Subject: Crawler camera for sewer inspection

Hello,

We inspect sewers for towns and need a tethered crawler that carries a zoom camera through pipes of 200 to 400 mm bore. It works in sewage, grit and standing water, so it must be IP68 and stand 10 m of water. We want warning of a leak before water reaches the electronics.

The operator must be able to look all round the wall without unwinding anything, with a full turn in 10 s or less. He must also be able to look at least 100 degrees away from straight ahead, to either side, to see back into connections. He needs a view to the rear when reversing, and we must find the crawler from the street with our 512 Hz locator.

Our reel gives 60 V at up to 5 A through 120 m of 8 mm tether, with two 1.5 mm2 cores and a data pair. The crawler may take 255 W from it. The emergency stop is on the reel. At full length on a level run the tether drags with up to 50 N, and we want 20 m/min. If the crawler jams we haul it back by a wire rope with up to 2.5 kN, and the plug must not feel that pull.

One person lowers it into the manhole, so please stay under 12 kg, and under 650 mm long without tether and rope. In the bigger pipes we add a lamp of our own on top: 0.6 kg, 12 V, 10 W. It must go on without opening the crawler.

We expect to take 150 a year.

Regards,
Head of equipment, sewer inspection

The designer's answer:

**What the 200 mm pipe leaves**

The smallest pipe sets the cross-section and the largest shows what a low camera costs. I choose 100 mm wheels, conical toward the outside, 132 mm over their discs. In a 200 mm pipe they touch about 55 mm from the middle, which puts the pipe's centre 86 mm above the wheels' flat-floor line.

The tether needs 50 N x 0.05 m / 2 = 1.25 N m a side. The crawler weighs 10.5 kg x 9.81 = 103 N, so the tyres need a friction of 50/103 = 0.49 on a flat floor. All the weight must therefore stand on driven wheels.

**Layout choices**

| Choice | Taken | Alternative, and why it loses |
|---|---|---|
| Wheels | Six, 105 mm apart, 5 mm between tyres | Four, 210 mm apart: a 110 mm gap under a belly only 17 mm up, which a joint step can catch |
| Drive | One motor a side, gears to three wheels | Six motors: six drivers and sets of leads in the same width |
| Motor position | Lengthwise, nose to nose | Side by side: 72 mm of motors in a 43 mm room. Crosswise: 89.5 mm long |
| Looking round | Endless roll, then tilt | Fixed wide-angle camera: cannot face a side connection and zoom into it |
| Camera height | Fixed, roll axis at 80 mm | Lift: centres the view in big pipes, but adds joints and seals and eats into 1.5 kg of mass margin |

The tilted head sweeps a radius of 78 mm. With the axis at 80 mm it clears a flat floor by under 2 mm, and a 200 mm pipe by about 16 mm.

**Driving three wheels from one motor**

Each 36 mm gear motor gives 1.5 N m at 110 rpm. A 16:24 bevel pair makes that 73 rpm and, after losses, 2.1 N m a side:
- Pull: 2 x 2.1/0.05 = 84 N.
- Speed: 73 x 0.314 m = 23 m/min.

The crawler steers by running its sides at different speeds. On the spot, at a friction of 0.6, the outer wheels resist with 0.6 x 103 x 4/6 x 0.105 = 4.3 N m. Over a 96 mm track that asks for 45 N a side, but the tyres grip with only 0.6 x 103/2 = 31 N. So it corrects its course as it rolls, and does not turn cleanly on the spot on a flat floor.

Five 35-tooth gears of module 1.5 span the axles: 35 x 1.5 = 52.5 mm between centres, twice per axle pitch. If one end wheel takes the whole peak, the tooth force is 5/0.02625 = 190 N, little for hardenable steel 8 mm wide. Each motor shaft also runs in a bush beyond its pinion, so the pinion sits between two bearings.

**The head's two axes**

| Axis | Needs | Gets |
|---|---|---|
| Roll | Seal and bearing friction; the head is nearly balanced | 0.4 N m x 49/17, 1.0 N m after losses; 52 deg/s, a turn in 7 s |
| Tilt | About 1 kg, 12 mm ahead of the axis: 0.12 N m, plus seals | 0.4 N m x 56/17, 1.1 N m after losses; 45 deg/s, 120 degrees each way |

The roll shaft is hollow and holds a 12-circuit slip ring, so it never winds up. It runs in one 6804 bearing in front and two 6803 behind. The tilt motor lies across the fork base and drives through four gears in the left cheek. The wires pass through a hollow trunnion on the right. The wedge-shaped front of the fork base stops the camera just past its range.

**Keeping water out, and knowing when it comes in**

Covers close on O-rings of 1.5 mm cord in grooves 1.15 mm deep, a squeeze of 23%. The axles have seals with two lips back to back, on hard-chromed tracks because of the grit. Roll and tilt turn slowly and use X-rings.

The housings are filled to 1.2 bar. A pressure sensor in the chassis and one in the head show a leak as a fall in pressure. With 0.8 bar that would work only down to 8 m: deeper, the water presses harder than the fill and comes in before the sensors show it. At 10 m it presses with 0.98 bar, and a fill made at 20 degrees still has 2.2 x 278/293 - 1 = 1.09 bar in water of 5 degrees. At 60 degrees it reaches 2.2 x 333/293 - 1 = 1.5 bar, so the axle seals are made for 2 bar each way. The seals hold both ways, so the 10 m does not depend on the fill.

Under water without its fill, the 3 mm belly plate spans 43 mm: 0.5 x 0.1 x (43/3)^2 = 10 MPa. On land a warm fill presses outward with 0.15 MPa, which asks more:

| Wall | Stress |
|---|---|
| Belly plate, 3 mm, screws 58 mm apart | 0.75 x 0.15 x (58/3)^2 = 42 MPa |
| Deck, 4 mm, screws 75 mm apart | 0.75 x 0.15 x (75/4)^2 = 40 MPa |
| Cheek covers, as if their thinnest 1 mm spanned the whole round of the gear room | 1.24 x 0.15 x (23.8/1)^2 = 105 MPa |
| Face plate, which holds the lamp cover in: 126 N at each end, half of it on the rim, and only the bridge round the lens to carry that | 63 x 7/3 = 147 MPa |
| Sapphire window, 3 mm, held at 36 mm | 1.24 x 0.15 x (18/3)^2 = 6.7 MPa |

The 6061-T6 yields at about 240 MPa and the belly plate's 5052 at about 160 MPa; sapphire stands hundreds.

**Hauling it back**

The rope pulls on a swinging link, and the tether's plug lies between two skids that reach 2.5 mm further back than it does. The rope's eye hangs 23.5 mm below the link's middle, so the lower lug takes more than the full pull: 2.5 kN x 35.5/24 = 3.7 kN. That is 47 MPa of shear in the 10 mm pin and, over the roughly 4 mm from the middle of the lug's bearing to where the link presses, just above its lower edge, 3700 x 4/98 = 150 MPa of bending. The thimble's M6 screw sees 2500/(2 x 20) = 62 MPa of shear and about 1250 x 3.2/12.7 = 315 MPa of bending. The bracket's 8 mm plate, if only the lower lug's 19 mm of height carried the pull, bends with 1850 x 14/203 = 128 MPa. The pin's 316 yields at about 205 MPa, the A4-70 screw at 450 MPa.

Hauling turns the motors backwards. A 15 ohm resistor, switched in above 27 V, burns 27^2/15 = 49 W.

**Materials and processes at 150 a year**

At this volume tooling for housings does not pay, and their bores and seal faces need cutting anyway.

| Pieces | Material | Process, and what it asks |
|---|---|---|
| Chassis, covers, carrier, fork, camera, tow bracket | 6061-T6 | Milled, anodised; the motor room's 9 mm corners suit its 52 mm depth |
| Belly plate, camera tray | 5052 | Laser cut; the tray is bent |
| Axles, roll shaft, trunnions | 316 | Turned; running surfaces ground |
| Wheel discs | 316 | Laser cut, flat |
| Bezel, cheek caps | 316 | Turned |
| Tow link | 316 | Milled |
| Spur gears of the wheel drive, roll and tilt pinions | 42CrMo4 | Turned, hobbed, oiled |
| Roll gear, tilt gear, tilt idlers | Brass C360 | Turned, hobbed |
| Hubs and tyres | 6061-T6, NBR | Hub turned and broached; tyre moulded on it |
| Lamp port cap, rear pod | Acetal | Cap turned, pod milled |
| Lamp cover | Polycarbonate | Milled |

The rear pod is plastic so that it does not screen the 512 Hz coil inside. It also holds the reversing camera.

Bought parts include motors, bevel gears, bearings, seals, slip ring, cameras, sapphire window, converter, modem, connectors, valves, rope clip, ferrule and screws.

**Power and leads**

With every load at its peak the main board would take 7.9 A at 24 V, 190 W, and the converter would draw 203 W. Through 2.8 ohm of tether that means 4.2 A and 253 W at the reel. At 40 degrees on the reel the tether's resistance is 8% higher, and the same peak would take about 260 W. So the main board measures its 24 V current and eases the wheel motors back at 7.5 A. The converter then draws 203 x 7.5/7.9 = 193 W: 4.04 A through the warm tether, with 60 - 4.04 x 3.02 = 47.8 V left at the crawler and 60 x 4.04 = 242 W at the reel. This takes 0.4 A off the wheel motors' peak of 5.6 A; their 84 N needs 2.4 A. The converter accepts 36 to 75 V.

The lamp port takes 10 W/12 V = 0.83 A, behind a 1 A fuse, through contacts rated 2 A. Inside, leads run from the motor room and the carrier up into the electronics bay. Apart from tether and rope, nothing hangs outside.

**Assembly and service**

1. Axles, gears and side covers go on the chassis, then the wheels.
2. The motors go in from below. Each slides 6.3 mm along a groove into its bush, so either comes out alone.
3. Boards and converter go into the bay, then the carrier and its bearing sleeve go on.
4. The finished head is pushed home and held by four screws. With its lead unplugged under the deck, it comes off the same way.
5. Deck, belly plate and tail close the crawler, which is then filled and tested under water.

The bezel unscrews for a new window.

**Check against the brief**

| Target | Verdict |
|---|---|
| 200 to 400 mm pipes | Met for passage: the tilted head clears the wall by 16 mm at 200 mm and 8 mm at 400 mm. The camera sits 6 mm below centre at 200 mm, but 114 mm below at 400 mm |
| IP68, 10 m of water | To be tested |
| Leak warning | Met: two sensors, and a fill of at least 1.09 bar against the 0.98 bar of water at 10 m |
| Full turn in 10 s, endless | Met: 7 s, if seals and bearings leave 0.12 N m of the 1.0 N m for the tilted camera's weight; their friction is to be measured |
| 100 degrees each way | Met: 120 |
| Rear view, 512 Hz | Fitted; range from the street to be tested |
| 50 N at 20 m/min | Met by the motors: 84 N, 23 m/min, as long as rolling and the six axle seals take under the 34 N to spare, which must be measured. Grip in slime to be tested; under a friction of 0.49 the crawler needs more weight or tyres that grip better |
| 255 W | Met: 242 W with the tether at 40 degrees, or 254 W were the converter only 90% efficient, as the main board eases the wheel motors back at 7.5 A, at the cost of some peak pull |
| 2.5 kN recovery | Pin, thimble screw and bracket hold by calculation; rope, clip and ferrule to be tested. The plug takes no pull, as the rope is clamped to the tether further back. Missed if the head or a wheel is what has jammed: the pull then goes as thrust through the 6804 roll bearing, or through the wheel's two 6802 bearings, and neither is made for it. The roll shaft and the wheels need bearings that stand this pull; their sizes must be worked out, and they will take room in the head flange, chassis and side covers. If that moves the wheels outward, the fit in a 200 mm pipe must be checked again. The tilt bearings and the four M3 screws between fork and roll shaft take the same pull when the camera jams, and must be checked for it |
| Under 12 kg | 10.5 kg estimated; to be weighed |
| Under 650 mm | Met: 589 mm at most, with the link straight back and the head partly tilted |
| Lamp, 0.6 kg, 10 W | Met for mass and fitting: about 11.1 kg with the lamp, whose foot takes the cap's place on two M3 screws, over sealed contacts, so the crawler stays closed. 0.83 A leaves the 1 A fuse little margin, as fuses are usually run at up to 75%: it must become a 1.25 A one, to be tested warm |
| 150 a year | Suits the processes; not costed |

The trade-off I accept is to have no lift. Two more points stay open. The head nearly touches a flat floor when tilted, so the controls must keep it from tilting down there. There is no mechanical brake, so the crawler and head hold still only by gearbox friction; this must be measured on a slope, and if it slips the motors need brakes.

The model that follows does not yet have the stronger bearings or the 1.25 A lamp fuse. They must be in before I release it for production.

design.py (build123d, millimetres) builds the pieces and their assembly, and ends with product, the parts list, where each made piece names the folder of its shop programs. Its other words: bodies: what moves as one, the first standing still; joins: how the copies of a body hold; joints: a tree, each at 0 in the pose drawn; stops: copies that meet at the end of a range; couples: gears, screws, belts and cables; rolls: how it runs on the floor; cables: drawn only; order: each copy with the way it comes from, and how far; show: about six seconds of the product at work; along: threaded on before the wire is fixed; yearly: how many are made in a year; spec: the ratings, loads, sizes and flows of such a product; drives: what moves each axis; tools: tool points with their payload. Part 1 of 4:

FILE: design.py
"""Tethered six-wheel pipe inspection crawler with a roll-and-tilt zoom camera.

x points to the crawler's left, y to its rear, z up. The chassis and what is bolted on it share one
datum, on the floor under the front axle; fork and camera share the crossing of the roll and tilt axes.
"""

from functools import cache
from math import acos, asin, atan, atan2, cos, degrees, hypot, pi, radians, sin, tan

from build123d import *


# Axes
WHEEL_D = 100
AXLE_Z = WHEEL_D / 2
AXLE_PITCH = 105
ROLL_Z = 80
TILT_Y = -158
TILT_RANGE = 120  # each way

# Threads and seals
PITCH = {2: 0.4, 2.5: 0.45, 3: 0.5, 4: 0.7, 5: 0.8, 6: 1, 8: 1.25, 10: 1, 12: 1, 18: 1, 20: 1.5}
TAP_DRILL = {2: 1.6, 2.5: 2.05, 3: 2.5, 4: 3.3, 5: 4.2, 6: 5, 8: 6.8, 10: 9, 12: 11, 20: 18.5}
RUN_OUT = {2.5: 1, 3: 1, 4: 1.5, 5: 1.5, 6: 2, 8: 2}  # thread past the screw, and drill past the thread
CLEAR = {2: 2.4, 2.5: 2.9, 3: 3.4, 4: 4.5, 5: 5.5, 6: 6.6, 8: 9}
HEAD_BORE = {2.5: 5, 3: 6.5, 4: 8, 5: 10, 6: 11}
SINK = 2.24  # ISO 10642 head over thread diameter
LEAD_IN = 0.4
CORD, GROOVE_W, GROOVE_H, GROOVE_LAND = 1.5, 2, 1.15, 1.2  # O-ring cord and its groove
SMALL_CORD, SMALL_GROOVE_W, SMALL_GROOVE_H = 1, 1.3, 0.75
DOWEL_D, DOWEL_L, DOWEL_PRESS = 3, 10, 0.02
PRESS, RING_PRESS, SMALL_RING_PRESS = 0.03, 0.02, 0.01  # by which a seat is under its pin, and under its bearing (N7, K7)
SLEEVE_SQUEEZE = 0.4  # by which a hole is under its rubber sleeve
PLAY, CLOSE_PLAY = 0.05, 0.03  # of a sliding fit, and of a reamed one that sets gears
B684, MR137, B6802, B6803, B6804 = (4, 9, 4), (7, 13, 4), (15, 24, 5), (17, 26, 5), (20, 32, 7)  # bore, outside, width

# Chassis
BODY_X, BODY_FRONT, BODY_REAR, BODY_BOTTOM, BODY_TOP = 44, -36, 256, 17, 98
SIDE_X, LEDGE_Z = 38, 87  # rebate for the side covers
RAMP_Y, RAMP_Z, RAMP_CROWN = 0, 89, 1.5  # the ledges fall away beside the carrier
TAIL_Y, TAIL_X = 236, 31  # rear corners of the deck
CORNER_R = 9
CASE_X, CASE_R, WAIST_R = 27.8, 28.3, 8  # gear cases
SHOULDER_D = 21  # behind a 6802 bearing
ROOM_X, ROOM_FRONT, ROOM_REAR, ROOM_TOP = 21.5, -30, 243, 72  # motor room, with the motors' slide free at both ends
DUCT_TOP, DUCT_START, DUCT_FRONT, DUCT_REAR = 86, -12, 50, 221  # its ends open into the bay
BAY_X, BAY_FRONT, BAY_REAR, BAY_FLOOR = 30.5, 38, 238, 81  # electronics bay
BELLY_X, BELLY_T = 34, 3
AXLES = [k * AXLE_PITCH for k in range(3)]
IDLERS = [(k + 0.5) * AXLE_PITCH for k in range(2)]
WAISTS = [(k + 0.5) * AXLE_PITCH / 2 for k in range(4)]
SIDE_SCREWS = [(y, AXLE_Z + dz) for y in (-28, *WAISTS, AXLES[2] + 28) for dz in (-25, 25)]
BELLY_SCREWS = [(x, y) for x in (-29, 29) for y in (-22, *(w + 5.5 for w in WAISTS), 232, 250)]
SOCKET_Z, SOCKET_M = 35, 20  # M20 x 1.5 hole of the tether's panel socket
PORT_D, PORT_Y, LEAD_WAY_D, DECK_SLEEVE = 12, 17, 9, (10, 14, 4)  # ways for the leads' plugs, up to JST PH, 8.2 across corners

# Side and top covers
SIDE_T, SIDE_TOP, SIDE_R, SEAL_BOSS_D, SEAL_BOSS_H = 6, 86.5, 6, 31, 7
AXLE_SEAL, AXLE_FLOAT = (15, 24, 7), 0.1  # two lips back to back
DECK_FRONT, DECK_Z, DECK_CHAMFER, DECK_WALL, DECK_POCKET_REAR = 28, 110, 5, 4, 222
DECK_SCREWS = [(s * 37.5, 50 * k) for s in (-1, 1) for k in range(1, 5)]
DECK_SCREW_SINK, DECK_FRONT_R = 3.2, 2.5

# Wheels: rows of height above the inner face, rib radius and groove depth
WHEEL_X, WHEEL_W, RIBS = 46, 20, 42
TYRE_ROWS = [(0, WHEEL_D / 2, 1.8), (3, 49.8, 1.9), (6, 49.2, 2), (9, 47.4, 2.4), (13, 42.4, 2.9), (17, 34.6, 2.3), (WHEEL_W, 28.5, 0.4)]
DISC_D, DISC_T = 46, 2.5
HUB_D, HUB_RIM, HUB_RECESS_D, HUB_RECESS_H, HUB_AF = 84, 5, 34, 6, 12
HUB_SKIN_D, HUB_SKIN_T, TYRE_KEYS, TYRE_KEY_D, TYRE_KEY_R = 60, 1.5, 8, 6, 35  # the rubber wraps the rim and runs through the hub
AXLE_TRACK_D, AXLE_TRACK_X = 14.9, 43.5  # the seal's track before its chrome; with it 14.95 (h11), so that the outer bearing slips over it
AXLE_NOSE_D, AXLE_CONE = 13, 30  # the cone leads the seal's lips on (ISO 6194) and seats the hub

# Wheel drive
TRAIN_M, TRAIN_Z, TRAIN_W, GEAR_AF, GEAR_HUB_D = 1.5, 35, 8, 16, 17.5
BUSH, PINION_BUSH, BUSH_PLAY = (10, 14, 10), (6, 9, 6), 0.04  # ISO 2795: the bore is H7 once pressed in, and the play comes off the shaft
IDLER_PIN_L, IDLER_FOOT_D, IDLER_FOOT_L = 20, 8, 6
BEVEL_M, BEVEL_PINION_Z, BEVEL_WHEEL_Z, BEVEL_FACE, BEVEL_BORE = 1.5, 16, 24, 7, 10
BEVEL_PINION_BACK, BEVEL_SCREW_AT = 26, 22.5  # from the cones' apex
MOTOR_X, MOTOR_GAP = 2.5, 34.5  # off the middle; from the middle axle to the motor's face
DRIVE_MOTOR = dict(d=36, gear=39.5, can=50, boss=22, boss_h=2.5, pcd=28, m=3, deep=7, shaft=8, flat=7, flat_l=12.5, out=21, journal=8.5)
BRACKET_T, BRACKET_W, BRACKET_SCREW_X = 8, 37.4, 12
GUIDE_W, GUIDE_H, GUIDE_R, MOTOR_SLIDE = 18, 1.5, 6.5, 6.3  # grooves in the motor room's roof, which set brackets and pinion block in line
BLOCK_L, BLOCK_CHIN, BLOCK_SCREW_Y = 22, 7, 6
KEY = 3
CIRCLIPS = {10: (1, 9.6, 3.3, 1.8, 1.5, 3, 2.4), 15: (1, 14.3, 3.6, 2.2, 1.7, 3.4, 3.3), 20: (1.2, 19, 4, 2.6, 2, 4, 3.6)}  # DIN 471

# Carrier, flange and guard plates
CARRIER_X, CARRIER_FRONT, CARRIER_REAR, CARRIER_BOTTOM, CARRIER_TOP = 33, -52, DECK_FRONT - 0.2, 21, 131
CARRIER_BEVEL = (10, 12)
FLANGE_T, FLANGE_CHIN, FLANGE_EDGE, FLANGE_SIDE_EDGE = 9, 8, 1.5, 0.8
FLANGE_FRONT = CARRIER_FRONT - FLANGE_T
FLANGE_SCREWS = [(x, ROLL_Z + dz) for x in (-20, 20) for dz in (-42.5, 42.5)]
FLANGE_DOWELS = [(x, 60) for x in (-27.5, 27.5)]
FLANGE_BOSS_D, FLANGE_BOSS_H = 40, 5
CARRIER_VALVE_Y = 5  # on the right side, into the motor's bore
CARRIER_TOP_SCREWS = [(x, y) for x in (-21, 21) for y in (-2, 12)]
CARRIER_LEG_SCREWS = [(x, 48) for x in (-24, 24)]
GUARD_X, GUARD_T, GUARD_REAR, GUARD_BOTTOM, GUARD_TOP, GUARD_R, GUARD_EDGE = 26.5, 7, -5.5, 104.5, 129, 12, 1
GUARD_SCREWS = {8: (-34, 115.5), 5: (-13.5, 116.5)}
CAP_Y, CAP_D, CAP_H, CAP_SCREWS = -28, 50, 10, [(-16, 12), (16, 12)]
CONTACT_D, CONTACT_ROOM, CONTACT_H, GALLERY_R, GALLERY_TOP, GALLERY_REAR = 16, 18, 4, 8.5, 125.8, 19.5  # lamp contacts under the cap, and their lead's way

# Roll drive
ROLL_M, ROLL_PINION_Z, ROLL_GEAR_Z, ROLL_GEAR_W = 1, 17, 49, 5.5
ROLL_CENTRES = ROLL_M * (ROLL_PINION_Z + ROLL_GEAR_Z) / 2
HEAD_MOTOR = dict(d=22, gear=25, can=32, boss=12, boss_h=2, pcd=17, m=2.5, deep=4, shaft=4, flat=3.5, flat_l=8, out=12)
ROLL_CASE_DEEP, ROLL_MOTOR_Y, MOTOR_BORE_D, MOTOR_BORE_REAR = 8, -38.5, 23, 21
PLATE_T, PLATE_R, PLATE_HOLE, PLATE_EARS, PLATE_EAR_R = 2.5, 12, 2.7, [(-13, -12), (13, -12)], 3.6
PLATE_DOWELS, PLATE_DOWEL_R = [(-13, -7), (13, -7)], 3.2  # with the plate's pilot for the motor, they set the gears' centres
ROLL_BEARING_Y = FLANGE_FRONT + 1
ROLL_GEAR_Y = ROLL_BEARING_Y + B6804[2]
ROLL_GEAR_L = 7
ROLL_SEAL = dict(shaft=24, cord=2.62, groove=28.6, width=3, wall=1.2)  # X-ring, tight both ways
ROLL_TAIL_Y, ROLL_TAIL_HOLE, ROLL_WAIST_D = -36, 23, 19.5  # a pair of bearings in the chassis, ahead of the left motor's slide
SLEEVE_D, SLEEVE_RINGS = 31, (-40, -33)  # their sleeve pilots the carrier, and is sealed in it and in the chassis
SHAFT_Y, SHAFT_END, SHAFT_BORE, SHAFT_FLANGE_T = -70, ROLL_TAIL_Y + 2 * B6803[2], 12.6, 3.5
SHAFT_SCREWS = [(x, z) for x in (-12, 12) for z in (-11, 11)]
SLIP_RING_D, SLIP_RING_L, SLIP_TAIL_D, SLIP_TAIL_FLAT = 12.5, 24, 6, 2.5
COLLAR_D, COLLAR_L, COLLAR_FLOAT = 12, 6, 0.5  # on the slip ring's core; free all round, and at each end
COLLAR_Y = SHAFT_END + COLLAR_FLOAT
COLLAR_GAP = 3.5  # takes the slip ring's lead from the side
STAY_SLOT_W, STAY_SLOT_Z, HEAD_LEAD_WAY_D = 4.6, 69, 10  # the head of the collar's screw lies loose in this slot, and keeps the core from turning

# Fork, measured rearward from the tilt axis
FORK_X, FORK_H, FORK_REAR = 30, 38.5, 95
ARM_T, NOSE_R, NOSE_END, CREASE = 8, 36, -4.5, 55
CHEEK_T, CHEEK_STEP, CHEEK_CHAMFER, CHEEK_POCKET = 7, 1, 6.7, 4.8
CHEEK_SCREW_R, CHEEK_SCREW_SEAT = 29.5, 2
CHEEK_SCREWS = [(CHEEK_SCREW_R * cos(radians(a)), CHEEK_SCREW_R * sin(radians(a))) for a in (45, 135, 225, 315)] + [(64, -30.5), (64, 30.5)]
CHEEK_END_SCREW = (91, 6.5)
CHEEK_CAP_AT, CHEEK_CAP_D, CHEEK_CAP_T, CHEEK_CAP_SPIGOT, CHEEK_CAP_PINS = 50, 53, 2, 36, 16
CHEEK_CAP_PIN_DEPTH = 1.2
ARM_SCREWS = [(u, s * v) for u, v in ((87, 29), (75, 28)) for s in (-1, 1)]
ARM_DOWELS = [(81, -19.5), (81, 19.5)]
WEDGE_GAP, WEDGE_R, FORK_RECESS_D, FORK_WIRE_D, WIRE_WAY_AT, WIRE_WAY_R = 1.5, 22, 42, 14, 80, 5.5
FORK_VALVE, FORK_PLUG = (0, 83), (10.5, 81)

# Tilt drive: gear, two idlers and pinion in one line
TILT_M, TILT_TEETH, TILT_GEAR_W = 0.8, (56, 18, 33, 17), 4.2
TILT_AXES = [sum(TILT_M * (a + b) / 2 for a, b in zip(TILT_TEETH[:k], TILT_TEETH[1:])) for k in range(4)]
TILT_GEAR_X = FORK_X + ARM_T + 0.3
TILT_GEAR_SCREWS = [(4.5 * cos(radians(a)), 4.5 * sin(radians(a))) for a in (0, 120, 240)]
POST_D, POST_HEAD_D, POST_HEAD_T, POST_L, POST_GRIP, SMALL_POST_COLLAR = 8, 10, 1.5, 12.7, 5.7, 5.4
POST_PRESS, POST_LEAD_IN, POST_GROOVE_AT, POST_RING_ROOM = 0.04, 0.3, 2.2, 8
TILT_BACKLASH = 0.02  # off each gear's teeth: 0.3 degrees at the camera
TILT_SEAL = dict(shaft=15, cord=1.5, groove=17.6, width=1.7, wall=0.6)  # X-ring, tight both ways
SEAL_GAP, RING_RELIEF = 0.2, 0.2  # round a shaft beside its X-ring; behind a bearing's inner ring
TRUNNION_D, TRUNNION_T, TRUNNION_PILOT, TRUNNION_BORE, TRUNNION_END = 34, 2, 14, 11, 2.7
SEAL_LEAD_ANGLE, SEAL_LEAD_L = 20, 0.8  # the wire trunnion's lead-in for its X-ring (ISO 3601-2)
SEAL_RAMP_D = 14.54  # where its second cone starts, behind the circlip: under the fitted X-ring's bore of 14.6
LINER_BORE, LINER_L, LINER_FLANGE = 10, 16, (15, 0.5)
LOOP_ROOM_D, LOOP_ROOM_H = 28, 6  # in the cheek, where the leads turn into the trunnion
TRUNNION_LEADS, LEAD_Z = {1: 2.5, -1: 2}, 1.3  # the harness above the axis and the tilt motor's lead below it
CLAMP_AT, CLAMP_FOOT, CLAMP_H, CLAMP_SCREW_V = 30, 1.5, 3.6, 7
MAGNET_AT, MAGNET_D, MAGNET_FLOOR = 19.5, 6, 1.5  # passes a Hall sensor on the head board when the camera looks ahead
TRUNNION_SCREWS = [(12.5 * cos(radians(a)), 12.5 * sin(radians(a))) for a in (45, 135, 225, 315)]

# Camera, measured from the tilt axis
CAMERA_X, CAMERA_H, CAMERA_R, FACE_Y, SEAM_Y = 29.5, 41, 16, -65, -26
TRUNNION_X = CAMERA_X - TRUNNION_T
CAMERA_REAR, CAMERA_REAR_R = 41, 17
FLUTE_W, FLUTE_Y, FLUTE_Z, TIE_Z = 10.5, -6, 32.8, 36  # grooves for the two long screws
INSIDE_X, INSIDE_H, INSIDE_R, INSIDE_FRONT, INSIDE_REAR = 20, 30, 7, -47, 28
CAMERA_DOWEL_X = 26
FACE_RIM, FACE_T, LAMP_FLOOR = 2, 2.5, -56.4
COVER_RIM, COVER_LEDGE, COVER_T, COVER_PLAY, COVER_NECK = 3, 0.9, 3, 0.1, 47  # the lamp cover behind the face plate, and the bezel's neck in it
COVER_POSTS, COVER_POST_D = [(0, -26.6), (0, 26.6)], 3  # they bear it against the water, and locate the lamp board
LAMP_FROM, LAMP_WEB, LAMP_R = (6, 15), 1.7, 27.5
PORT_Z, PORT_MOUTH = 32, 8
PORT_LENS, PORT_LIP = (9, 2.6, 9.3), 0.75  # diameter, thickness and radius of its face; the lip in front of it
BEZEL_D, BEZEL_PROUD, BEZEL_NECK, BEZEL_M, BEZEL_MOUTH, WINDOW_STEP_D, WINDOW_D = 53, 1, 49.8, 44, 49, 38, 36
BEZEL_SEAT_Y, BEZEL_L, BEZEL_LIP, GLASS_Y, GLASS_D, GLASS_T, LENS_WAY_D = -49, 14.5, 0.8, -60, 38, 3, 35
GLASS_FLOAT = 0.25  # between window and seat, so that the bezel always seats on the face plate and never on the glass
LAMP_WIRE, LAMP_WIRE_D = (-10, 25.5), 8  # passes the lead's plug, and the fill
ZOOM_W, ZOOM_FRONT, ZOOM_REAR, ZOOM_LENS_D, ZOOM_LENS_Y = 38, -46, -5, 34, -56
ZOOM_SCREWS = [(x, y) for x in (-8, 8) for y in (-38, -14)]
TRAY_T, TRAY_W, TRAY_REAR, TRAY_FOOT, TRAY_SCREWS = 1.5, 25, -7, 29.6, [(-8, -26.3), (8, -26.3)]

# Rear pod
POD_X, POD_FRONT, POD_REAR, POD_H, POD_R, POD_EDGE = 30.5, 200, 255, 11.5, 5, 2
DOME_X, DOME_FRONT, DOME_REAR, DOME_H, DOME_NOSE_R, DOME_R, DOME_EDGE = 14, 205, 252.5, 10, 13, 9, 3
POD_SCREWS, POD_LUG_T = [(-27, 233), (27, 233)], 2
COIL, COIL_R, COIL_PRESS, COIL_Y, COIL_Z = (11, 24, 8), 3, 0.08, 220, 121.5  # along the pipe, in the dome and clear of the deck
POD_ROOM_X, POD_SEAT_X, POD_WIRE_Y = 7, 20, 221
POD_INNER_SCREWS = [(-12, 222), (12, 222)]  # inside the seal, which they squeeze
REAR_CAMERA_M, REAR_CAMERA_THREAD, REAR_CAMERA_FLANGE, REAR_CAMERA_L, REAR_CAMERA_Z = 12, 14, (16, 2.5), 20, 120

# Tail, for a recovery pull of 2.5 kN
TOW_Y, TOW_SWING = 278, 58
TOW_PLATE_X, TOW_PLATE_T, TOW_BOTTOM, TOW_TOP, TOW_LUG_R, TOW_JAW = 32, 8, 50, 93, 10, (69, 87)
TOW_SCREWS = [(x, z) for x in (-24, 24) for z in (30, 62, 82)]
SKID_X, SKID_T, SKID_Z, SKID_REAR, SKID_BEVEL, SOCKET_GAP = 36, 6, (21, 41), 309, 3, 29  # they land before the plug, and leave 25 round it for fingers
TOW_FILLET = 6.5
TOW_PIN_D, TOW_PIN_L, TOW_PIN_M, TOW_PIN_THREAD, TOW_PIN_LIFT = 10, 30, 8, 13, 0.2  # it seats on its shoulder
LINK_T, LINK_L, LINK_DROP, LINK_R, LINK_SLOT, LINK_SLOT_DEEP = 18, 65, 23.5, 12, 6, 13
LINK_SLOPE, LINK_SCREWS = 30, (17.5, 29)  # its back, and the two screws on it, measured from the eye
THIMBLE_D, THIMBLE_W, THIMBLE_BORE, ROPE_D, ROPE_RISE, ROPE_CLIP_AT = 20, 5.6, 6.1, 3, 12, 21
ROPE_BEND_AT, ROPE_END_RISE, ROPE_L, FERRULE_AT, FERRULE_L = 28, 40, 32, 3, 11
TOW_REACH = TOW_Y - BODY_REAR - TOW_PLATE_T
TOW_STOP = round(90 + degrees(atan(TOW_REACH / TOW_PLATE_X) - asin(LINK_T / 2 / hypot(TOW_REACH, TOW_PLATE_X))), 1)  # the link meets the bracket's edge

# Electrics
BOARD_T, STANDOFF_H = 1.6, 6
MAIN_BOARD, MAIN_BOARD_Y = (56, 100), 96
MAIN_BOARD_HOLES = [(x, y) for x in (-23, 23) for y in (-45, 32)]
MAIN_PLUGS = {"supply": (21.5, 38.5), "modem": (9.3, 45), "pod": (-4.7, 45), "right motor": (-19.2, 45), "left motor": (18, -35), "roll motor": (2, -35),
              "lamp port": (-9, -35), "head": (-20, -35), "brake": (7.2, -28)}
SUPPLY_PLUG_L, SUPPLY_STROKE, SUPPLY_PLUG_H, SUPPLY_PITCH = 20.4, 7.7, 4, 3.96  # JST VH, side entry: from its pins to its wires, its stroke, the wires' height and pitch
HEAD_BOARD, HEAD_BOARD_HOLES = (38, 54), [(0, -15), (0, 15)]
HEAD_PLUGS = {"harness": (-6.5, 4.5), "tilt motor": (-6.5, -4.5), "zoom": (11.5, 0), "lamps": (-13, 22)}
MODEM, MODEM_Y, MODEM_SCREWS = (56, 20, 9), 217.5, [(-24.5, 0), (24.5, 0)]  # behind the converter, so that the supply plug has its room
CONVERTER, CONVERTER_Y = (58, 37, 12.7), 188
CONVERTER_SCREWS = [(x, y) for x in (-23.6, 23.6) for y in (-13.1, 13.1)]  # quarter-brick holes
# DOSA quarter-brick pins 1 to 8 as (x, y, diameter), seen from the pins' side, as the brick lies on its baseplate:
# +Vin, on/off, -Vin, -Vout, -sense, trim, +sense, +Vout
CONVERTER_PINS = [(-25.4, 7.62 * k, 1.02) for k in (-1, 0, 1)] + [(25.4, 3.81 * k, 1.57 if abs(k) == 2 else 1.02) for k in (2, 1, 0, -1, -2)]
PIN_HOLES, PIN_SHOULDER = {1.02: 1.3, 1.57: 1.9}, 2  # the input board's holes for them, and the height of the shoulders that it stands on
INPUT_PLUG, INPUT_PLUG_H, OUTPUT_PADS, LEAD_HOLE = (8, 11), 2.3, [(16.5, -5), (20.5, 5)], 2.15
PLUG_PEG_D, PLUG_PEG_AT = 3, 2.16  # the peg of the Micro-Fit 3.0 socket
BRAKE_RESISTOR, BRAKE_TAB, BRAKE_AT = (10, 13, 4.5), (3, 1.3), (5, 90)  # TO-220: its length from the hole; its tab's reach and thickness; under no plug's pins

LEFT, RIGHT, REAR, FRONT, UP, DOWN = (1, 0, 0), (-1, 0, 0), (0, 1, 0), (0, -1, 0), (0, 0, 1), (0, 0, -1)
ON_Z = (Align.CENTER, Align.CENTER, Align.MIN)


# ---------------------------------------------------------------- planes, outlines and holes


def flank(x):
    """Sketch plane at x: its axes are y and z, and it extrudes to the left."""
    return Plane.YZ.offset(x)


def across(y):
    """Sketch plane at y: its axes are x and z, and it extrudes to the front."""
    return Plane.XZ.offset(-y)


def level(z):
    return Plane.XY.offset(z)


def rounded(u0, u1, v0, v1, r=0):
    with BuildSketch() as sketch:
        with Locations(((u0 + u1) / 2, (v0 + v1) / 2)):
            RectangleRounded(u1 - u0, v1 - v0, r) if r else Rectangle(u1 - u0, v1 - v0)
    return sketch.sketch


def disc(d, at=(0, 0)):
    with BuildSketch() as sketch:
        with Locations(at):
            Circle(d / 2)
    return sketch.sketch


def pear(a, ra, b, rb):
    """Two circles and the tangents between them."""
    way, spread = atan2(b[1] - a[1], b[0] - a[0]), acos((ra - rb) / hypot(b[0] - a[0], b[1] - a[1]))
    on = lambda c, r, turn: (c[0] + r * cos(way + turn), c[1] + r * sin(way + turn))
    with BuildSketch() as sketch:
        with BuildLine():
            ThreePointArc(on(a, ra, spread), on(a, ra, pi), on(a, ra, -spread))
            Line(on(a, ra, -spread), on(b, rb, -spread))
            ThreePointArc(on(b, rb, -spread), on(b, rb, 0), on(b, rb, spread))
            Line(on(b, rb, spread), on(a, ra, spread))
        make_face()
    return sketch.sketch


def grown(outline, by):
    return Face(outline.face().outer_wire().offset_2d(by))


def pad(plane, outline, amount, mode=Mode.ADD):
    extrude(plane * outline, amount=amount, dir=plane.z_dir, mode=mode)


def pocket(plane, outline, amount):
    pad(plane, outline, amount, Mode.SUBTRACT)


def seal_groove(plane, opening, way):
    """O-ring groove round an opening; way is +1 if the metal lies along the plane's normal."""
    band = Face(grown(opening, GROOVE_LAND + GROOVE_W).outer_wire(), [grown(opening, GROOVE_LAND).outer_wire()])
    pocket(plane, band, way * GROOVE_H)


def turned(profile):
    """A solid about z through corners (radius, z)."""
    with BuildPart() as solid:
        with BuildSketch(Plane.XZ):
            Polygon(*profile, align=None)
        revolve(axis=Axis.Z)
    return solid.part


def holes(points, out, profile):
    """Holes whose mouths lie at the points and face out; the profile is (radius, depth) from the mouth down."""
    tool = turned([(0, 0), *((r, -depth) for r, depth in profile), *([(0, -profile[-1][1])] if profile[-1][0] else [])])
    with Locations(*(Plane(point, z_dir=out) for point in points)):
        add(tool, mode=Mode.SUBTRACT)


def plain(d, depth):
    return [(d / 2, 0), (d / 2, depth)]


def seat(d, depth, lead_in=LEAD_IN):
    return [(d / 2 + lead_in, 0), (d / 2, lead_in), (d / 2, depth)]


def bearing_seat(d, depth):
    return seat(d - RING_PRESS, depth)


def ring_bore(seal, depth):
    """A shaft's way through a wall, with the closed groove of its X-ring."""
    r, groove, start, end = (seal["shaft"] + SEAL_GAP) / 2, seal["groove"] / 2, seal["wall"], seal["wall"] + seal["width"]
    return [(r, 0), (r, start), (groove, start), (groove, end), (r, end), (r, depth)]


def grooved(r, root, start, end):
    """Corners of a groove in a turned face of radius r."""
    return [(r, start), (root, start), (root, end), (r, end)]


def drilled(d, depth, start=0):
    """Blind, with the point of a 140 degree drill."""
    return [(d / 2, start), (d / 2, depth), (0, depth + d / 2 * tan(radians(20)))]


def tapped(m, grip):
    """Blind thread for a screw that goes in by grip."""
    return plain(m, grip + RUN_OUT[m]) + drilled(TAP_DRILL[m], grip + 2 * RUN_OUT[m], grip + RUN_OUT[m])


def dowelled(depth, fit=-DOWEL_PRESS):
    return plain(DOWEL_D + fit, depth + 0.5) + drilled(DOWEL_D - 0.2, depth + 1.5, depth + 0.5)


def stepped(d, depth, small, through):
    return plain(d, depth) + [(small / 2, depth), (small / 2, through)]


def counterbored(m, depth, through):
    return stepped(HEAD_BORE[m], depth, CLEAR[m], through)


def countersunk(m, through):
    return [(SINK * m / 2, 0), (CLEAR[m] / 2, (SINK * m - CLEAR[m]) / 2), (CLEAR[m] / 2, through)]


def hexagon(across_flats):
    with BuildSketch() as sketch:
        RegularPolygon(across_flats / 2, 6, major_radius=False)
    return sketch.sketch


def half_tooth(module, teeth, radius, backlash):
    """Half the angle that a 20 degree involute tooth fills at that radius."""
    involute = lambda angle: tan(angle) - angle
    base = module * teeth / 2 * cos(radians(20))
    return (pi / 2 - backlash / module) / teeth + involute(radians(20)) - involute(acos(min(base / radius, 1)))


def backlash(module):
    return TILT_BACKLASH if module == TILT_M else 0.06 * module


def gear_outline(module, teeth):
    """Spur gear with a tooth on +x."""
    pitch = module * teeth / 2
    root, tip = pitch - 1.25 * module, pitch + module
    start = max(pitch * cos(radians(20)), root + 0.3 * module)
    radii = (start, (start + tip) / 2, tip)
    half = [half_tooth(module, teeth, r, backlash(module)) for r in radii]
    foot = min(half[0] + 0.12 * module / root, 0.85 * pi / teeth)
    polar = lambda r, angle: (r * cos(angle), r * sin(angle))
    edges = []
    for k in range(teeth):
        mid, step = 2 * pi * k / teeth, 2 * pi / teeth
        for side in (-1, 1):
            edges.append(Edge.make_line(polar(root, mid + side * foot), polar(start, mid + side * half[0])))
            edges.append(Edge.make_three_point_arc(*(polar(r, mid + side * h) for r, h in zip(radii, half))))
        edges.append(Edge.make_three_point_arc(polar(tip, mid - half[2]), polar(tip, mid), polar(tip, mid + half[2])))
        edges.append(Edge.make_line(polar(root, mid + foot), polar(root, mid + step - foot)))
    return Face(Wire(edges))


def tip_radius(module, teeth):
    return module * (teeth / 2 + 1)


def keyway(bore):
    """Hub keyway for the 3 mm key, on +x."""
    return rounded(0, bore / 2 + 1.4, -KEY / 2, KEY / 2)


def flatted_bore(motor):
    """For a motor's shaft, with its flat on +x."""
    r = motor["shaft"] / 2 + 0.02
    with BuildSketch() as sketch:
        Circle(r)
        add(rounded(motor["flat"] - motor["shaft"] / 2 + 0.02, 2 * r, -r, r), mode=Mode.SUBTRACT)
    return sketch.sketch


def key_seat(bore, middle, length):
    with BuildSketch(Plane.YZ.offset(bore / 2 - 1.8)) as sketch:
        with Locations((0, middle)):
            SlotOverall(length, KEY, rotation=90)
    return sketch.sketch


# ---------------------------------------------------------------- chassis


@cache
def gear_case():
    with BuildSketch() as sketch:
        with Locations(*((y, AXLE_Z) for y in AXLES + IDLERS)):
            Circle(CASE_R)
        fillet([v for v in sketch.vertices() if min(abs(v.X - w) for w in WAISTS) < 0.1], WAIST_R)
    return sketch.sketch


def motor_room(front=ROOM_FRONT, rear=ROOM_REAR):
    return rounded(-ROOM_X, ROOM_X, front, rear, CORNER_R)


def bay(rear=BAY_REAR):
    return rounded(-BAY_X, BAY_X, BAY_FRONT, rear, CORNER_R)


def deck_outline(front):
    with BuildSketch() as sketch:
        Polygon((-BODY_X, front), (BODY_X, front), (BODY_X, TAIL_Y), (TAIL_X, BODY_REAR), (-TAIL_X, BODY_REAR), (-BODY_X, TAIL_Y), align=None)
    return sketch.sketch


def ramp():
    with BuildSketch() as sketch:
        with BuildLine():
            SagittaArc((BODY_FRONT, RAMP_Z), (RAMP_Y, BODY_TOP), RAMP_CROWN)
            Polyline((RAMP_Y, BODY_TOP), (BODY_FRONT, BODY_TOP), (BODY_FRONT, RAMP_Z))
        make_face()
    return sketch.sketch


BRACKET_Y = AXLES[1] - MOTOR_GAP + BRACKET_T / 2
BLOCK_SCREWS = [(0, s * BLOCK_SCREW_Y) for s in (-1, 1)]
BRACKET_SCREWS = [(s * (MOTOR_X + dx), AXLES[1] + s * (BRACKET_Y - AXLES[1])) for s in (1, -1) for dx in (-BRACKET_SCREW_X, BRACKET_SCREW_X)]
BRACKET_SCREWS += [(x, AXLES[1] + y) for x, y in BLOCK_SCREWS]
STANDOFFS = [(x, MAIN_BOARD_Y + y) for x, y in MAIN_BOARD_HOLES]
BAY_SCREWS = [(x, MODEM_Y + y) for x, y in MODEM_SCREWS] + [(x, CONVERTER_Y + y) for x, y in CONVERTER_SCREWS]


def roof_guides():
    """A groove for the pinion block, and one for each bracket's tongue, whose end sets the bevel gears' depth."""
    half, stop = GUIDE_W / 2, MOTOR_GAP - BRACKET_T
    reach = BLOCK_L / 2 + GUIDE_R
    tongues = [rounded(s * MOTOR_X - half, s * MOTOR_X + half, *sorted(AXLES[1] - s * y for y in (stop, MOTOR_GAP + MOTOR_SLIDE + GUIDE_R)), GUIDE_R) for s in (1, -1)]
    return [rounded(-half, half, AXLES[1] - reach, AXLES[1] + reach, GUIDE_R), *tongues]


TAIL_RELIEF_Y, COLLAR_ROOM_Y = SHAFT_END + 1, COLLAR_Y + COLLAR_L + COLLAR_FLOAT


def sleeve_seat():
    """From the chassis's front: the bearings' sleeve, their outer rings' shoulder, the room for the slip ring's collar, and its lead's way."""
    steps = (ROLL_TAIL_HOLE, SHAFT_END, TAIL_RELIEF_Y), (COLLAR_D + 2 * COLLAR_FLOAT, TAIL_RELIEF_Y, COLLAR_ROOM_Y), (HEAD_LEAD_WAY_D, COLLAR_ROOM_Y, DUCT_START + CORNER_R)
    return seat(SLEEVE_D, SHAFT_END - BODY_FRONT, 0.8) + [(d / 2, y - BODY_FRONT) for d, *ends in steps for y in ends]


def stay_slot():
    return rounded(-STAY_SLOT_W / 2, STAY_SLOT_W / 2, STAY_SLOT_Z, ROLL_Z, 2.2)


def make_chassis():
    belly = BODY_BOTTOM + BELLY_T
    with BuildPart() as chassis:
        pad(level(BODY_BOTTOM), rounded(-SIDE_X, SIDE_X, BODY_FRONT, BODY_REAR), LEDGE_Z - BODY_BOTTOM)
        pad(level(LEDGE_Z), deck_outline(BODY_FRONT), BODY_TOP - LEDGE_Z)
        # Flanks: gear cases, bearing seats and idler pins
        for s, out in ((1, LEFT), (-1, RIGHT)):
            pocket(flank(s * CARRIER_X), ramp(), s * (BODY_X - CARRIER_X))
            pocket(flank(s * CASE_X), gear_case(), s * (SIDE_X - CASE_X))
            seal_groove(flank(s * SIDE_X), gear_case(), -s)
            holes([(s * CASE_X, y, AXLE_Z) for y in AXLES], out, bearing_seat(*B6802[1:]) + [(SHOULDER_D / 2, B6802[2]), (SHOULDER_D / 2, CASE_X - ROOM_X + 1)])
            holes([(s * CASE_X, y, AXLE_Z) for y in IDLERS], out, seat(IDLER_FOOT_D, CASE_X - ROOM_X + 1, 0.3))
            holes([(s * SIDE_X, y, z) for y, z in SIDE_SCREWS], out, tapped(4, 6))
        # Underside: motor room behind the belly plate
        pocket(level(BODY_BOTTOM), rounded(-BELLY_X, BELLY_X, BODY_FRONT, BODY_REAR), BELLY_T)
        pocket(level(belly), motor_room(), ROOM_TOP - belly)
        pocket(level(ROOM_TOP), motor_room(DUCT_START, DUCT_FRONT), DUCT_TOP - ROOM_TOP)
        pocket(level(ROOM_TOP), motor_room(front=DUCT_REAR), DUCT_TOP - ROOM_TOP)
        for guide in roof_guides():
            pocket(level(ROOM_TOP), guide, GUIDE_H)
        seal_groove(level(belly), motor_room(), 1)
        holes([(x, y, belly) for x, y in BELLY_SCREWS], DOWN, tapped(3, 5))
        # Top: electronics bay and the carrier's seat
        pocket(level(BAY_FLOOR), bay(), BODY_TOP - BAY_FLOOR)
        seal_groove(level(BODY_TOP), bay(), -1)
        holes([(x, y, BODY_TOP) for x, y in DECK_SCREWS], UP, tapped(3, 7.2))
        holes([(x, y, BODY_TOP) for x, y in CARRIER_TOP_SCREWS], UP, tapped(4, 6.5))
        holes([(0, PORT_Y, BODY_TOP)], UP, plain(PORT_D, BODY_TOP - DUCT_TOP))
        seal_groove(level(BODY_TOP), disc(PORT_D, (0, PORT_Y)), -1)
        holes([(x, y, BAY_FLOOR) for x, y in BRACKET_SCREWS], UP, counterbored(4, 4.5, BAY_FLOOR - ROOM_TOP))
        holes([(x, y, BAY_FLOOR) for x, y in STANDOFFS + BAY_SCREWS], UP, tapped(3, 6))
        holes([(*BRAKE_AT, BAY_FLOOR)], UP, tapped(3, 3.7))
        # Ends: rear roll bearings, slip ring's stay and carrier in front; tether socket and tow bracket behind
        holes([(0, BODY_FRONT, ROLL_Z)], FRONT, sleeve_seat())
        pocket(across(COLLAR_ROOM_Y), stay_slot(), COLLAR_ROOM_Y - SHAFT_END)
        holes([(x, BODY_FRONT, z) for x, z in CARRIER_LEG_SCREWS], FRONT, tapped(4, 8.5))
        holes([(0, BODY_REAR, SOCKET_Z)], REAR, plain(SOCKET_M, BODY_REAR - ROOM_REAR))
        holes([(x, BODY_REAR, z) for x, z in TOW_SCREWS], REAR, tapped(6, 8))
    return chassis.part


def side_cover_outline():
    return rounded(BODY_FRONT - AXLES[1], AXLES[1] - BODY_FRONT, BODY_BOTTOM - AXLE_Z, SIDE_TOP - AXLE_Z, SIDE_R)


def make_side_cover():
    """Origin on the middle axle, in the inner face."""
    axles, top = [y - AXLES[1] for y in AXLES], SIDE_T + SEAL_BOSS_H
    with BuildPart() as cover:
        pad(Plane.XY, side_cover_outline(), SIDE_T)
        chamfer(cover.edges().group_by(Axis.Z)[-1], 0.5)
        with Locations(*((u, 0, SIDE_T) for u in axles)):
            Cylinder(SEAL_BOSS_D / 2, SEAL_BOSS_H, align=ON_Z)  # seal bosses
        holes([(u, 0, 0) for u in axles], DOWN, bearing_seat(B6802[1], B6802[2] + AXLE_FLOAT) + [(SHOULDER_D / 2, B6802[2] + AXLE_FLOAT), (SHOULDER_D / 2, top)])
        holes([(u, 0, top) for u in axles], UP, seat(*AXLE_SEAL[1:]))
        holes([(y - AXLES[1], 0, 0) for y in IDLERS], DOWN, seat(BUSH[0], 4.3))
        holes([(y - AXLES[1], z - AXLE_Z, SIDE_T) for y, z in SIDE_SCREWS], UP, countersunk(4, SIDE_T))
    return cover.part


def make_belly_plate():
    with BuildPart() as plate:
        pad(Plane.XY, rounded(0.2 - BELLY_X, BELLY_X - 0.2, BODY_FRONT + 0.2, BODY_REAR, 1), BELLY_T)
        holes([(x, y, 0) for x, y in BELLY_SCREWS], DOWN, countersunk(3, BELLY_T))
    return plate.part


def pod_room(half=POD_ROOM_X):
    """Under the coil, for the leads."""
    return rounded(-half, half, COIL_Y - COIL[1] / 2 - 1, DOME_REAR - REAR_CAMERA_L + 2, 3.5)


def coil_outline(inset=0):
    return rounded(inset - COIL[0] / 2, COIL[0] / 2 - inset, inset - COIL[1] / 2, COIL[1] / 2 - inset, COIL_R - inset)


def coil_seat():
    return Pos(0, COIL_Y) * coil_outline(COIL_PRESS / 2)


def pod_seat():
    return pod_room(POD_SEAT_X)


def make_top_cover():
    thick = DECK_Z - BODY_TOP
    with BuildPart() as cover:
        pad(level(BODY_TOP), deck_outline(DECK_FRONT), thick)
        chamfer([e for e in cover.edges().group_by(Axis.Z)[-1] if abs(e.center().X) > 1], DECK_CHAMFER)
        pad(level(BODY_TOP), rounded(-BODY_X, BODY_X, DECK_FRONT, 2 * BODY_REAR, DECK_FRONT_R), thick, Mode.INTERSECT)
        holes([(x, y, DECK_Z) for x, y in DECK_SCREWS], UP, counterbored(3, DECK_SCREW_SINK, thick))
        # Room over the boards, and the pod's seat
        pocket(level(BODY_TOP), bay(DECK_POCKET_REAR + CORNER_R / 2), thick - DECK_WALL)
        holes([(0, POD_WIRE_Y, DECK_Z)], UP, plain(DECK_SLEEVE[1] - SLEEVE_SQUEEZE, thick))
        holes([(x, y, DECK_Z) for x, y in POD_INNER_SCREWS], UP, plain(CLEAR[3], DECK_WALL))
        seal_groove(level(DECK_Z), pod_seat(), -1)
        holes([(x, y, DECK_Z) for x, y in POD_SCREWS], UP, tapped(3, 6))
    return cover.part


def pod_outline():
    return rounded(-POD_X, POD_X, POD_FRONT, POD_REAR, POD_R)


def dome_outline():
    with BuildSketch() as sketch:
        add(rounded(-DOME_X, DOME_X, DOME_FRONT, DOME_REAR))
        fillet(sketch.vertices().group_by(Axis.Y)[0], DOME_NOSE_R)
        fillet(sketch.vertices().group_by(Axis.Y)[-1], DOME_R)
    return sketch.sketch


def pod_scallop(x, y):
    return rounded(x - 4 if x > 0 else x - 12, x + 12 if x > 0 else x + 4, y - 5, y + 5, 3.5)


REAR_CAMERA_Y = DOME_REAR - REAR_CAMERA_FLANGE[1]


def make_rear_pod():
    with BuildPart() as pod:
        pad(level(DECK_Z), pod_outline(), POD_H)
        fillet(pod.edges().group_by(Axis.Z)[-1], POD_EDGE)
        pad(level(DECK_Z + POD_H), dome_outline(), DOME_H)
        fillet(pod.edges().group_by(Axis.Z)[-1], DOME_EDGE)
        for x, y in POD_SCREWS:
            pocket(level(DECK_Z + POD_LUG_T), pod_scallop(x, y), POD_H)
        holes([(x, y, DECK_Z + POD_LUG_T) for x, y in POD_SCREWS], UP, plain(CLEAR[3], POD_LUG_T))
        # Rooms for the locating coil and the reversing camera
        pocket(level(DECK_Z), pod_room(), COIL_Z - DECK_Z)
        pocket(level(COIL_Z), coil_seat(), COIL[2])
        holes([(x, y, DECK_Z) for x, y in POD_INNER_SCREWS], DOWN, tapped(3, 8))
        face, last_turn = POD_REAR - REAR_CAMERA_Y, POD_REAR - REAR_CAMERA_Y + REAR_CAMERA_THREAD + 1.5
        holes([(0, POD_REAR, REAR_CAMERA_Z)], REAR, stepped(REAR_CAMERA_FLANGE[0] + 1, face, REAR_CAMERA_M,
                                                            last_turn) + drilled(TAP_DRILL[REAR_CAMERA_M], last_turn + 3, last_turn))
    return pod.part


# ---------------------------------------------------------------- wheels and their drive


def tyre_section(z, crest, depth):
    pitch, root = 2 * pi / RIBS, crest - depth
    on = lambda r, share: (r * cos(share * pitch), r * sin(share * pitch), z)
    lift = (root + depth * 4 / 3) / cos(0.3 * pitch)
    edges = []
    for k in range(RIBS):
        edges.append(Edge.make_bezier(on(root, k + 0.1), on(lift, k + 0.2), on(lift, k + 0.8), on(root, k + 0.9)))
        edges.append(Edge.make_line(on(root, k + 0.9), on(root, k + 1.1)))
    return Wire(edges)


@cache
def tread():
    return Solid.make_loft([tyre_section(*row) for row in TYRE_ROWS])


HUB_FACE = WHEEL_W - DISC_T
HUB_CONE_END = HUB_RECESS_H + (B6802[0] - HUB_AF) / 2 / tan(radians(AXLE_CONE))
HUB_RIM_PROFILE = [(HUB_SKIN_D / 2, 0), (HUB_SKIN_D / 2, HUB_SKIN_T), (HUB_D / 2, HUB_SKIN_T), (HUB_D / 2, HUB_RIM), (DISC_D / 2 + 0.1, HUB_FACE)]
HUB_RECESS_PROFILE = [(HUB_RECESS_D / 2, 0), (HUB_RECESS_D / 2, HUB_RECESS_H), (B6802[0] / 2, HUB_RECESS_H), (HUB_AF / 2, HUB_CONE_END)]
HUB_PROFILE = [*HUB_RIM_PROFILE, (HUB_AF / 2, HUB_FACE), *HUB_RECESS_PROFILE[::-1]]
TYRE_KEY_POINTS = [(TYRE_KEY_R * cos(2 * pi * k / TYRE_KEYS), TYRE_KEY_R * sin(2 * pi * k / TYRE_KEYS), HUB_SKIN_T) for k in range(TYRE_KEYS)]


def hub_blank():
    with BuildPart() as blank:
        add(turned([(0, 0), *HUB_RIM_PROFILE, (0, HUB_FACE)]))
        holes(TYRE_KEY_POINTS, DOWN, plain(TYRE_KEY_D, HUB_FACE))
    return blank.part


def make_tyre():
    """Vulcanised on to the hub, which is blasted and primed for it."""
    with BuildPart() as tyre:
        add(tread())
        add(hub_blank(), mode=Mode.SUBTRACT)
        pocket(level(HUB_FACE), disc(DISC_D + 0.2), DISC_T)
    return tyre.part


def make_hub():
    with BuildPart() as hub:
        add(hub_blank())
        holes([(0, 0, 0)], DOWN, HUB_RECESS_PROFILE)
        pocket(Plane.XY, hexagon(HUB_AF), HUB_FACE)
    return hub.part


def make_wheel_disc():
    with BuildPart() as face:
        Cylinder(DISC_D / 2, DISC_T, align=ON_Z)
        holes([(0, 0, DISC_T)], UP, plain(CLEAR[8], DISC_T))
    return face.part


# Along an axle, from the floor of the gear case
AXLE_COLLAR = (TRAIN_W + 0.3, SIDE_X - CASE_X)
AXLE_CONE_START, AXLE_SHOULDER = (WHEEL_X + HUB_RECESS_H - CASE_X + (B6802[0] - d) / 2 / tan(radians(AXLE_CONE)) for d in (AXLE_TRACK_D, AXLE_NOSE_D))
AXLE_END = WHEEL_X + HUB_FACE - 0.3 - CASE_X
BEVEL_TOE = MOTOR_X + 9.4 - CASE_X
AXLE_KEY = (BEVEL_TOE + 5.3, 8)  # middle and length
WHEEL_SCREW_GRIP = 13.5


def axle_profile(driven):
    r, collar, track, nose, step = B6802[0] / 2, GEAR_HUB_D / 2, AXLE_TRACK_D / 2, AXLE_NOSE_D / 2, AXLE_TRACK_X - CASE_X
    outer = [(r, 0), (GEAR_AF / 2 + 0.5, 0), (GEAR_AF / 2 + 1, 0.5), (GEAR_AF / 2 + 1, AXLE_COLLAR[0] + 1), (collar, AXLE_COLLAR[0] + 1), (collar, AXLE_COLLAR[1]),
             (r, AXLE_COLLAR[1]), (r, step), (track, step), (track, AXLE_CONE_START), (nose, AXLE_SHOULDER), (nose, AXLE_END - 1.2), (nose - 1.2, AXLE_END), (0, AXLE_END)]
    if not driven:
        return [(0, -B6802[2]), (r - LEAD_IN, -B6802[2]), (r, LEAD_IN - B6802[2]), *outer]
    stub, groove, end = BEVEL_BORE / 2 - 0.01, CIRCLIPS[10][1] / 2, BEVEL_TOE - 2.3
    return [(0, end), (stub - LEAD_IN, end), (stub, end + LEAD_IN), (stub, BEVEL_TOE - 1.1), (groove, BEVEL_TOE - 1.1), (groove, BEVEL_TOE), (stub, BEVEL_TOE),
            (stub, -B6802[2]), (r - LEAD_IN, -B6802[2]), (r, LEAD_IN - B6802[2]), *outer]

def axle(driven):
    """The seal's track is ground under size, hard-chromed against grit, and polished."""
    with BuildPart() as shaft:
        add(turned(axle_profile(driven)))
        pocket(Plane.XY, disc(2 * GEAR_AF) - hexagon(GEAR_AF - PLAY), AXLE_COLLAR[0])
        pocket(level(AXLE_SHOULDER), disc(2 * GEAR_AF) - hexagon(HUB_AF - PLAY), WHEEL_W)
        holes([(0, 0, AXLE_END)], UP, tapped(8, WHEEL_SCREW_GRIP))
        if driven:
            extrude(key_seat(BEVEL_BORE, *AXLE_KEY), amount=KEY, mode=Mode.SUBTRACT)
    return shaft.part


def make_axle():
    return axle(False)


def make_drive_axle():
    return axle(True)


def idler_pin_profile():
    foot, journal = (IDLER_FOOT_D + PRESS) / 2, (BUSH[0] - BUSH_PLAY) / 2
    return [(0, -IDLER_FOOT_L), (foot - LEAD_IN, -IDLER_FOOT_L), (foot, LEAD_IN - IDLER_FOOT_L), (foot, 0), (journal, 0), (journal, IDLER_PIN_L - IDLER_FOOT_L - LEAD_IN),
            (journal - LEAD_IN, IDLER_PIN_L - IDLER_FOOT_L), (0, IDLER_PIN_L - IDLER_FOOT_L)]


def make_idler_pin():
    with BuildPart() as pin:
        add(turned(idler_pin_profile()))
    return pin.part


def gear_blank(bore, tip, z0, z1, hub=0, length=None):
    """Teeth from z0 to z1, on a hub that starts at z = 0."""
    r = bore / 2
    front = [(r + 0.3, 0), (hub / 2, 0), (hub / 2, z0)] if z0 else [(r + 0.3, 0)]
    end = length or z1
    return [(r, 0.3), *front, (tip, z0), (tip, z1), *([(hub / 2, z1), (hub / 2, end)] if length else []), (r + 0.3, end), (r, end - 0.3)]


def spur_gear(blank, module, teeth, z0, z1):
    """The turned blank with its teeth cut."""
    with BuildPart() as gear:
        add(turned(blank))
        rim = disc(2 * tip_radius(module, teeth) - 5 * module)
        pocket(level(z0), disc(2 * tip_radius(module, teeth) + 2) - rim, z1 - z0)
        pad(level(z0), gear_outline(module, teeth) - rim, z1 - z0)
    return gear.part


AXLE_GEAR_TEETH, IDLER_GEAR_TEETH = (0.3, AXLE_COLLAR[0]), (0, TRAIN_W)
AXLE_GEAR_BLANK = [(GEAR_AF / 2, 0), (GEAR_AF / 2 + 2, 0), (GEAR_AF / 2 + 2, 0.3), *((tip_radius(TRAIN_M, TRAIN_Z), z) for z in AXLE_GEAR_TEETH),
                   (GEAR_AF / 2, AXLE_COLLAR[0])]
IDLER_GEAR_BLANK = gear_blank(BUSH[1], tip_radius(TRAIN_M, TRAIN_Z), *IDLER_GEAR_TEETH)


def make_axle_gear():
    with BuildPart() as gear:
        add(spur_gear(AXLE_GEAR_BLANK, TRAIN_M, TRAIN_Z, *AXLE_GEAR_TEETH))
        pocket(Plane.XY, hexagon(GEAR_AF), AXLE_COLLAR[0])
    return gear.part


def make_idler_gear():
    return spur_gear(IDLER_GEAR_BLANK, TRAIN_M, TRAIN_Z, *IDLER_GEAR_TEETH)


def motor_holes(motor, turn=0):
    return [(motor["pcd"] / 2 * cos(radians(a + turn)), motor["pcd"] / 2 * sin(radians(a + turn))) for a in range(0, 360, 90)]


def bracket_tongue():
    """In x and z; its round nose meets the end of the groove."""
    return rounded((PLAY - GUIDE_W) / 2, (GUIDE_W - PLAY) / 2, -GUIDE_W, BRACKET_T, GUIDE_R) & rounded(-GUIDE_W, GUIDE_W, 0, GUIDE_W)


TONGUE_H = GUIDE_H - 0.2


def make_motor_bracket():
    """Origin in the motor's face; y is up."""
    top = ROOM_TOP - AXLE_Z
    with BuildPart() as bracket:
        pad(Plane.XY, rounded(-BRACKET_W / 2, BRACKET_W / 2, -BRACKET_W / 2, top), BRACKET_T)
        pad(across(top + TONGUE_H), bracket_tongue(), TONGUE_H)
        holes([(0, 0, 0)], DOWN, seat(DRIVE_MOTOR["boss"] + 0.1, 2.7) + [(6, 2.7), (6, BRACKET_T)])
        holes([(u, v, BRACKET_T) for u, v in motor_holes(DRIVE_MOTOR)], UP, counterbored(3, 3.3, BRACKET_T))
        holes([(u, top, BRACKET_T / 2) for u in (-BRACKET_SCREW_X, BRACKET_SCREW_X)], REAR, tapped(4, 7.5))
    return bracket.part


BLOCK_TOP = ROOM_TOP + GUIDE_H - AXLE_Z


def make_pinion_block():
    """Between the bevel wheels: it carries the end of each motor's shaft, so that the pinion runs between two bearings. Origin on the middle axle."""
    half = (GUIDE_W - PLAY) / 2
    with BuildPart() as block:
        pad(across(BLOCK_L / 2), rounded(-half, half, -BLOCK_CHIN, BLOCK_TOP), BLOCK_L)
        for s, out in ((1, FRONT), (-1, REAR)):
            holes([(s * MOTOR_X, -s * BLOCK_L / 2, 0)], out, seat(*PINION_BUSH[1:]) + drilled(PINION_BUSH[0] + 1, PINION_BUSH[2] + 1, PINION_BUSH[2]))
        holes([(x, y, BLOCK_TOP) for x, y in BLOCK_SCREWS], UP, tapped(4, 7.5 + GUIDE_H))
    return block.part


def bevel_gear(teeth, mate, hub_d, back, toe, first_gap):
    """Straight bevel gear with the cones' apex at the origin and its hub toward +z."""
    m, cone = BEVEL_M, atan(teeth / mate)
    far = m * hypot(teeth, mate) / 2
    heel = lambda h: (far * sin(cone) + h * cos(cone), far * cos(cone) - h * sin(cone))  # h above the pitch cone
    near = lambda h: tuple(v * (1 - BEVEL_FACE / far) for v in heel(h))
    virtual = teeth / cos(cone)
    gap = []
    for h in (-1.2 * m, -0.6 * m, 0, 0.55 * m, 1.05 * m, 1.4 * m):
        r, z = heel(h)
        gap.append((r / z, pi / teeth - half_tooth(m, virtual, m * virtual / 2 + h, 0.1 * m) / cos(cone)))
    ring = lambda z: Wire.make_polygon([(k * z * cos(s * a), k * z * sin(s * a), z) for s in (1, -1) for k, a in gap[::s]])
    rim = heel(-2 * m)
    with BuildPart() as gear:
        add(turned([(0, toe), (near(-1.6 * m)[0] - 0.3, toe), near(-1.6 * m), near(m), heel(m), rim, (hub_d / 2, rim[1]), (hub_d / 2, back), (0, back)]))
        with PolarLocations(0, teeth, first_gap):
            add(Solid.make_loft([ring(near(m)[1] - 2), ring(rim[1] + 1)], ruled=True), mode=Mode.SUBTRACT)
    return gear.part


def make_bevel_wheel():
    back = CASE_X - B6802[2] - MOTOR_X
    with BuildPart() as gear:
        add(bevel_gear(BEVEL_WHEEL_Z, BEVEL_PINION_Z, GEAR_HUB_D, back, BEVEL_TOE + CASE_X - MOTOR_X, 180 / BEVEL_WHEEL_Z))
        pocket(Plane.XY, disc(BEVEL_BORE) + keyway(BEVEL_BORE), back)
    return gear.part


def make_bevel_pinion():
    with BuildPart() as gear:
        add(bevel_gear(BEVEL_PINION_Z, BEVEL_WHEEL_Z, 18, BEVEL_PINION_BACK, 13.1, 0))
        pocket(Plane.XY, flatted_bore(DRIVE_MOTOR), BEVEL_PINION_BACK)
        holes([(9, 0, BEVEL_SCREW_AT)], LEFT, plain(4, 9))
    return gear.part


# ---------------------------------------------------------------- carrier and roll axis

ROLL_MOTOR_Z = ROLL_Z + ROLL_CENTRES


def roll_case():
    return pear((0, ROLL_Z), tip_radius(ROLL_M, ROLL_GEAR_Z) + 1, (0, ROLL_MOTOR_Z), PLATE_R + 1)


def motor_plate_outline(grow=0, z=0):
    with BuildSketch() as sketch:
        for (x, low), (_, high) in zip(PLATE_EARS, PLATE_DOWELS):
            add(pear((0, z), PLATE_R + grow, (x, z + low), PLATE_EAR_R + grow))
            add(pear((0, z), PLATE_R + grow, (x, z + high), PLATE_DOWEL_R + grow))
            add(pear((x, z + high), PLATE_DOWEL_R + grow, (x, z + low), PLATE_EAR_R + grow))
    return sketch.sketch


def guard_outline(grow=0, front=FLANGE_FRONT, top=GUARD_TOP):
    with BuildSketch() as sketch:
        add(rounded(front, GUARD_REAR + grow, GUARD_BOTTOM - grow, top))
        fillet(sketch.vertices().group_by(Axis.X)[-1].sort_by(Axis.Y)[0], GUARD_R + grow)
    return sketch.sketch


def carrier_outline():
    with BuildSketch() as sketch:
        Polygon((CARRIER_FRONT, CARRIER_BOTTOM), (BODY_FRONT, CARRIER_BOTTOM), (BODY_FRONT, BODY_TOP), (CARRIER_REAR, BODY_TOP),
                (CARRIER_REAR, CARRIER_TOP - CARRIER_BEVEL[1]), (CARRIER_REAR - CARRIER_BEVEL[0], CARRIER_TOP), (CARRIER_FRONT, CARRIER_TOP), align=None)
    return sketch.sketch
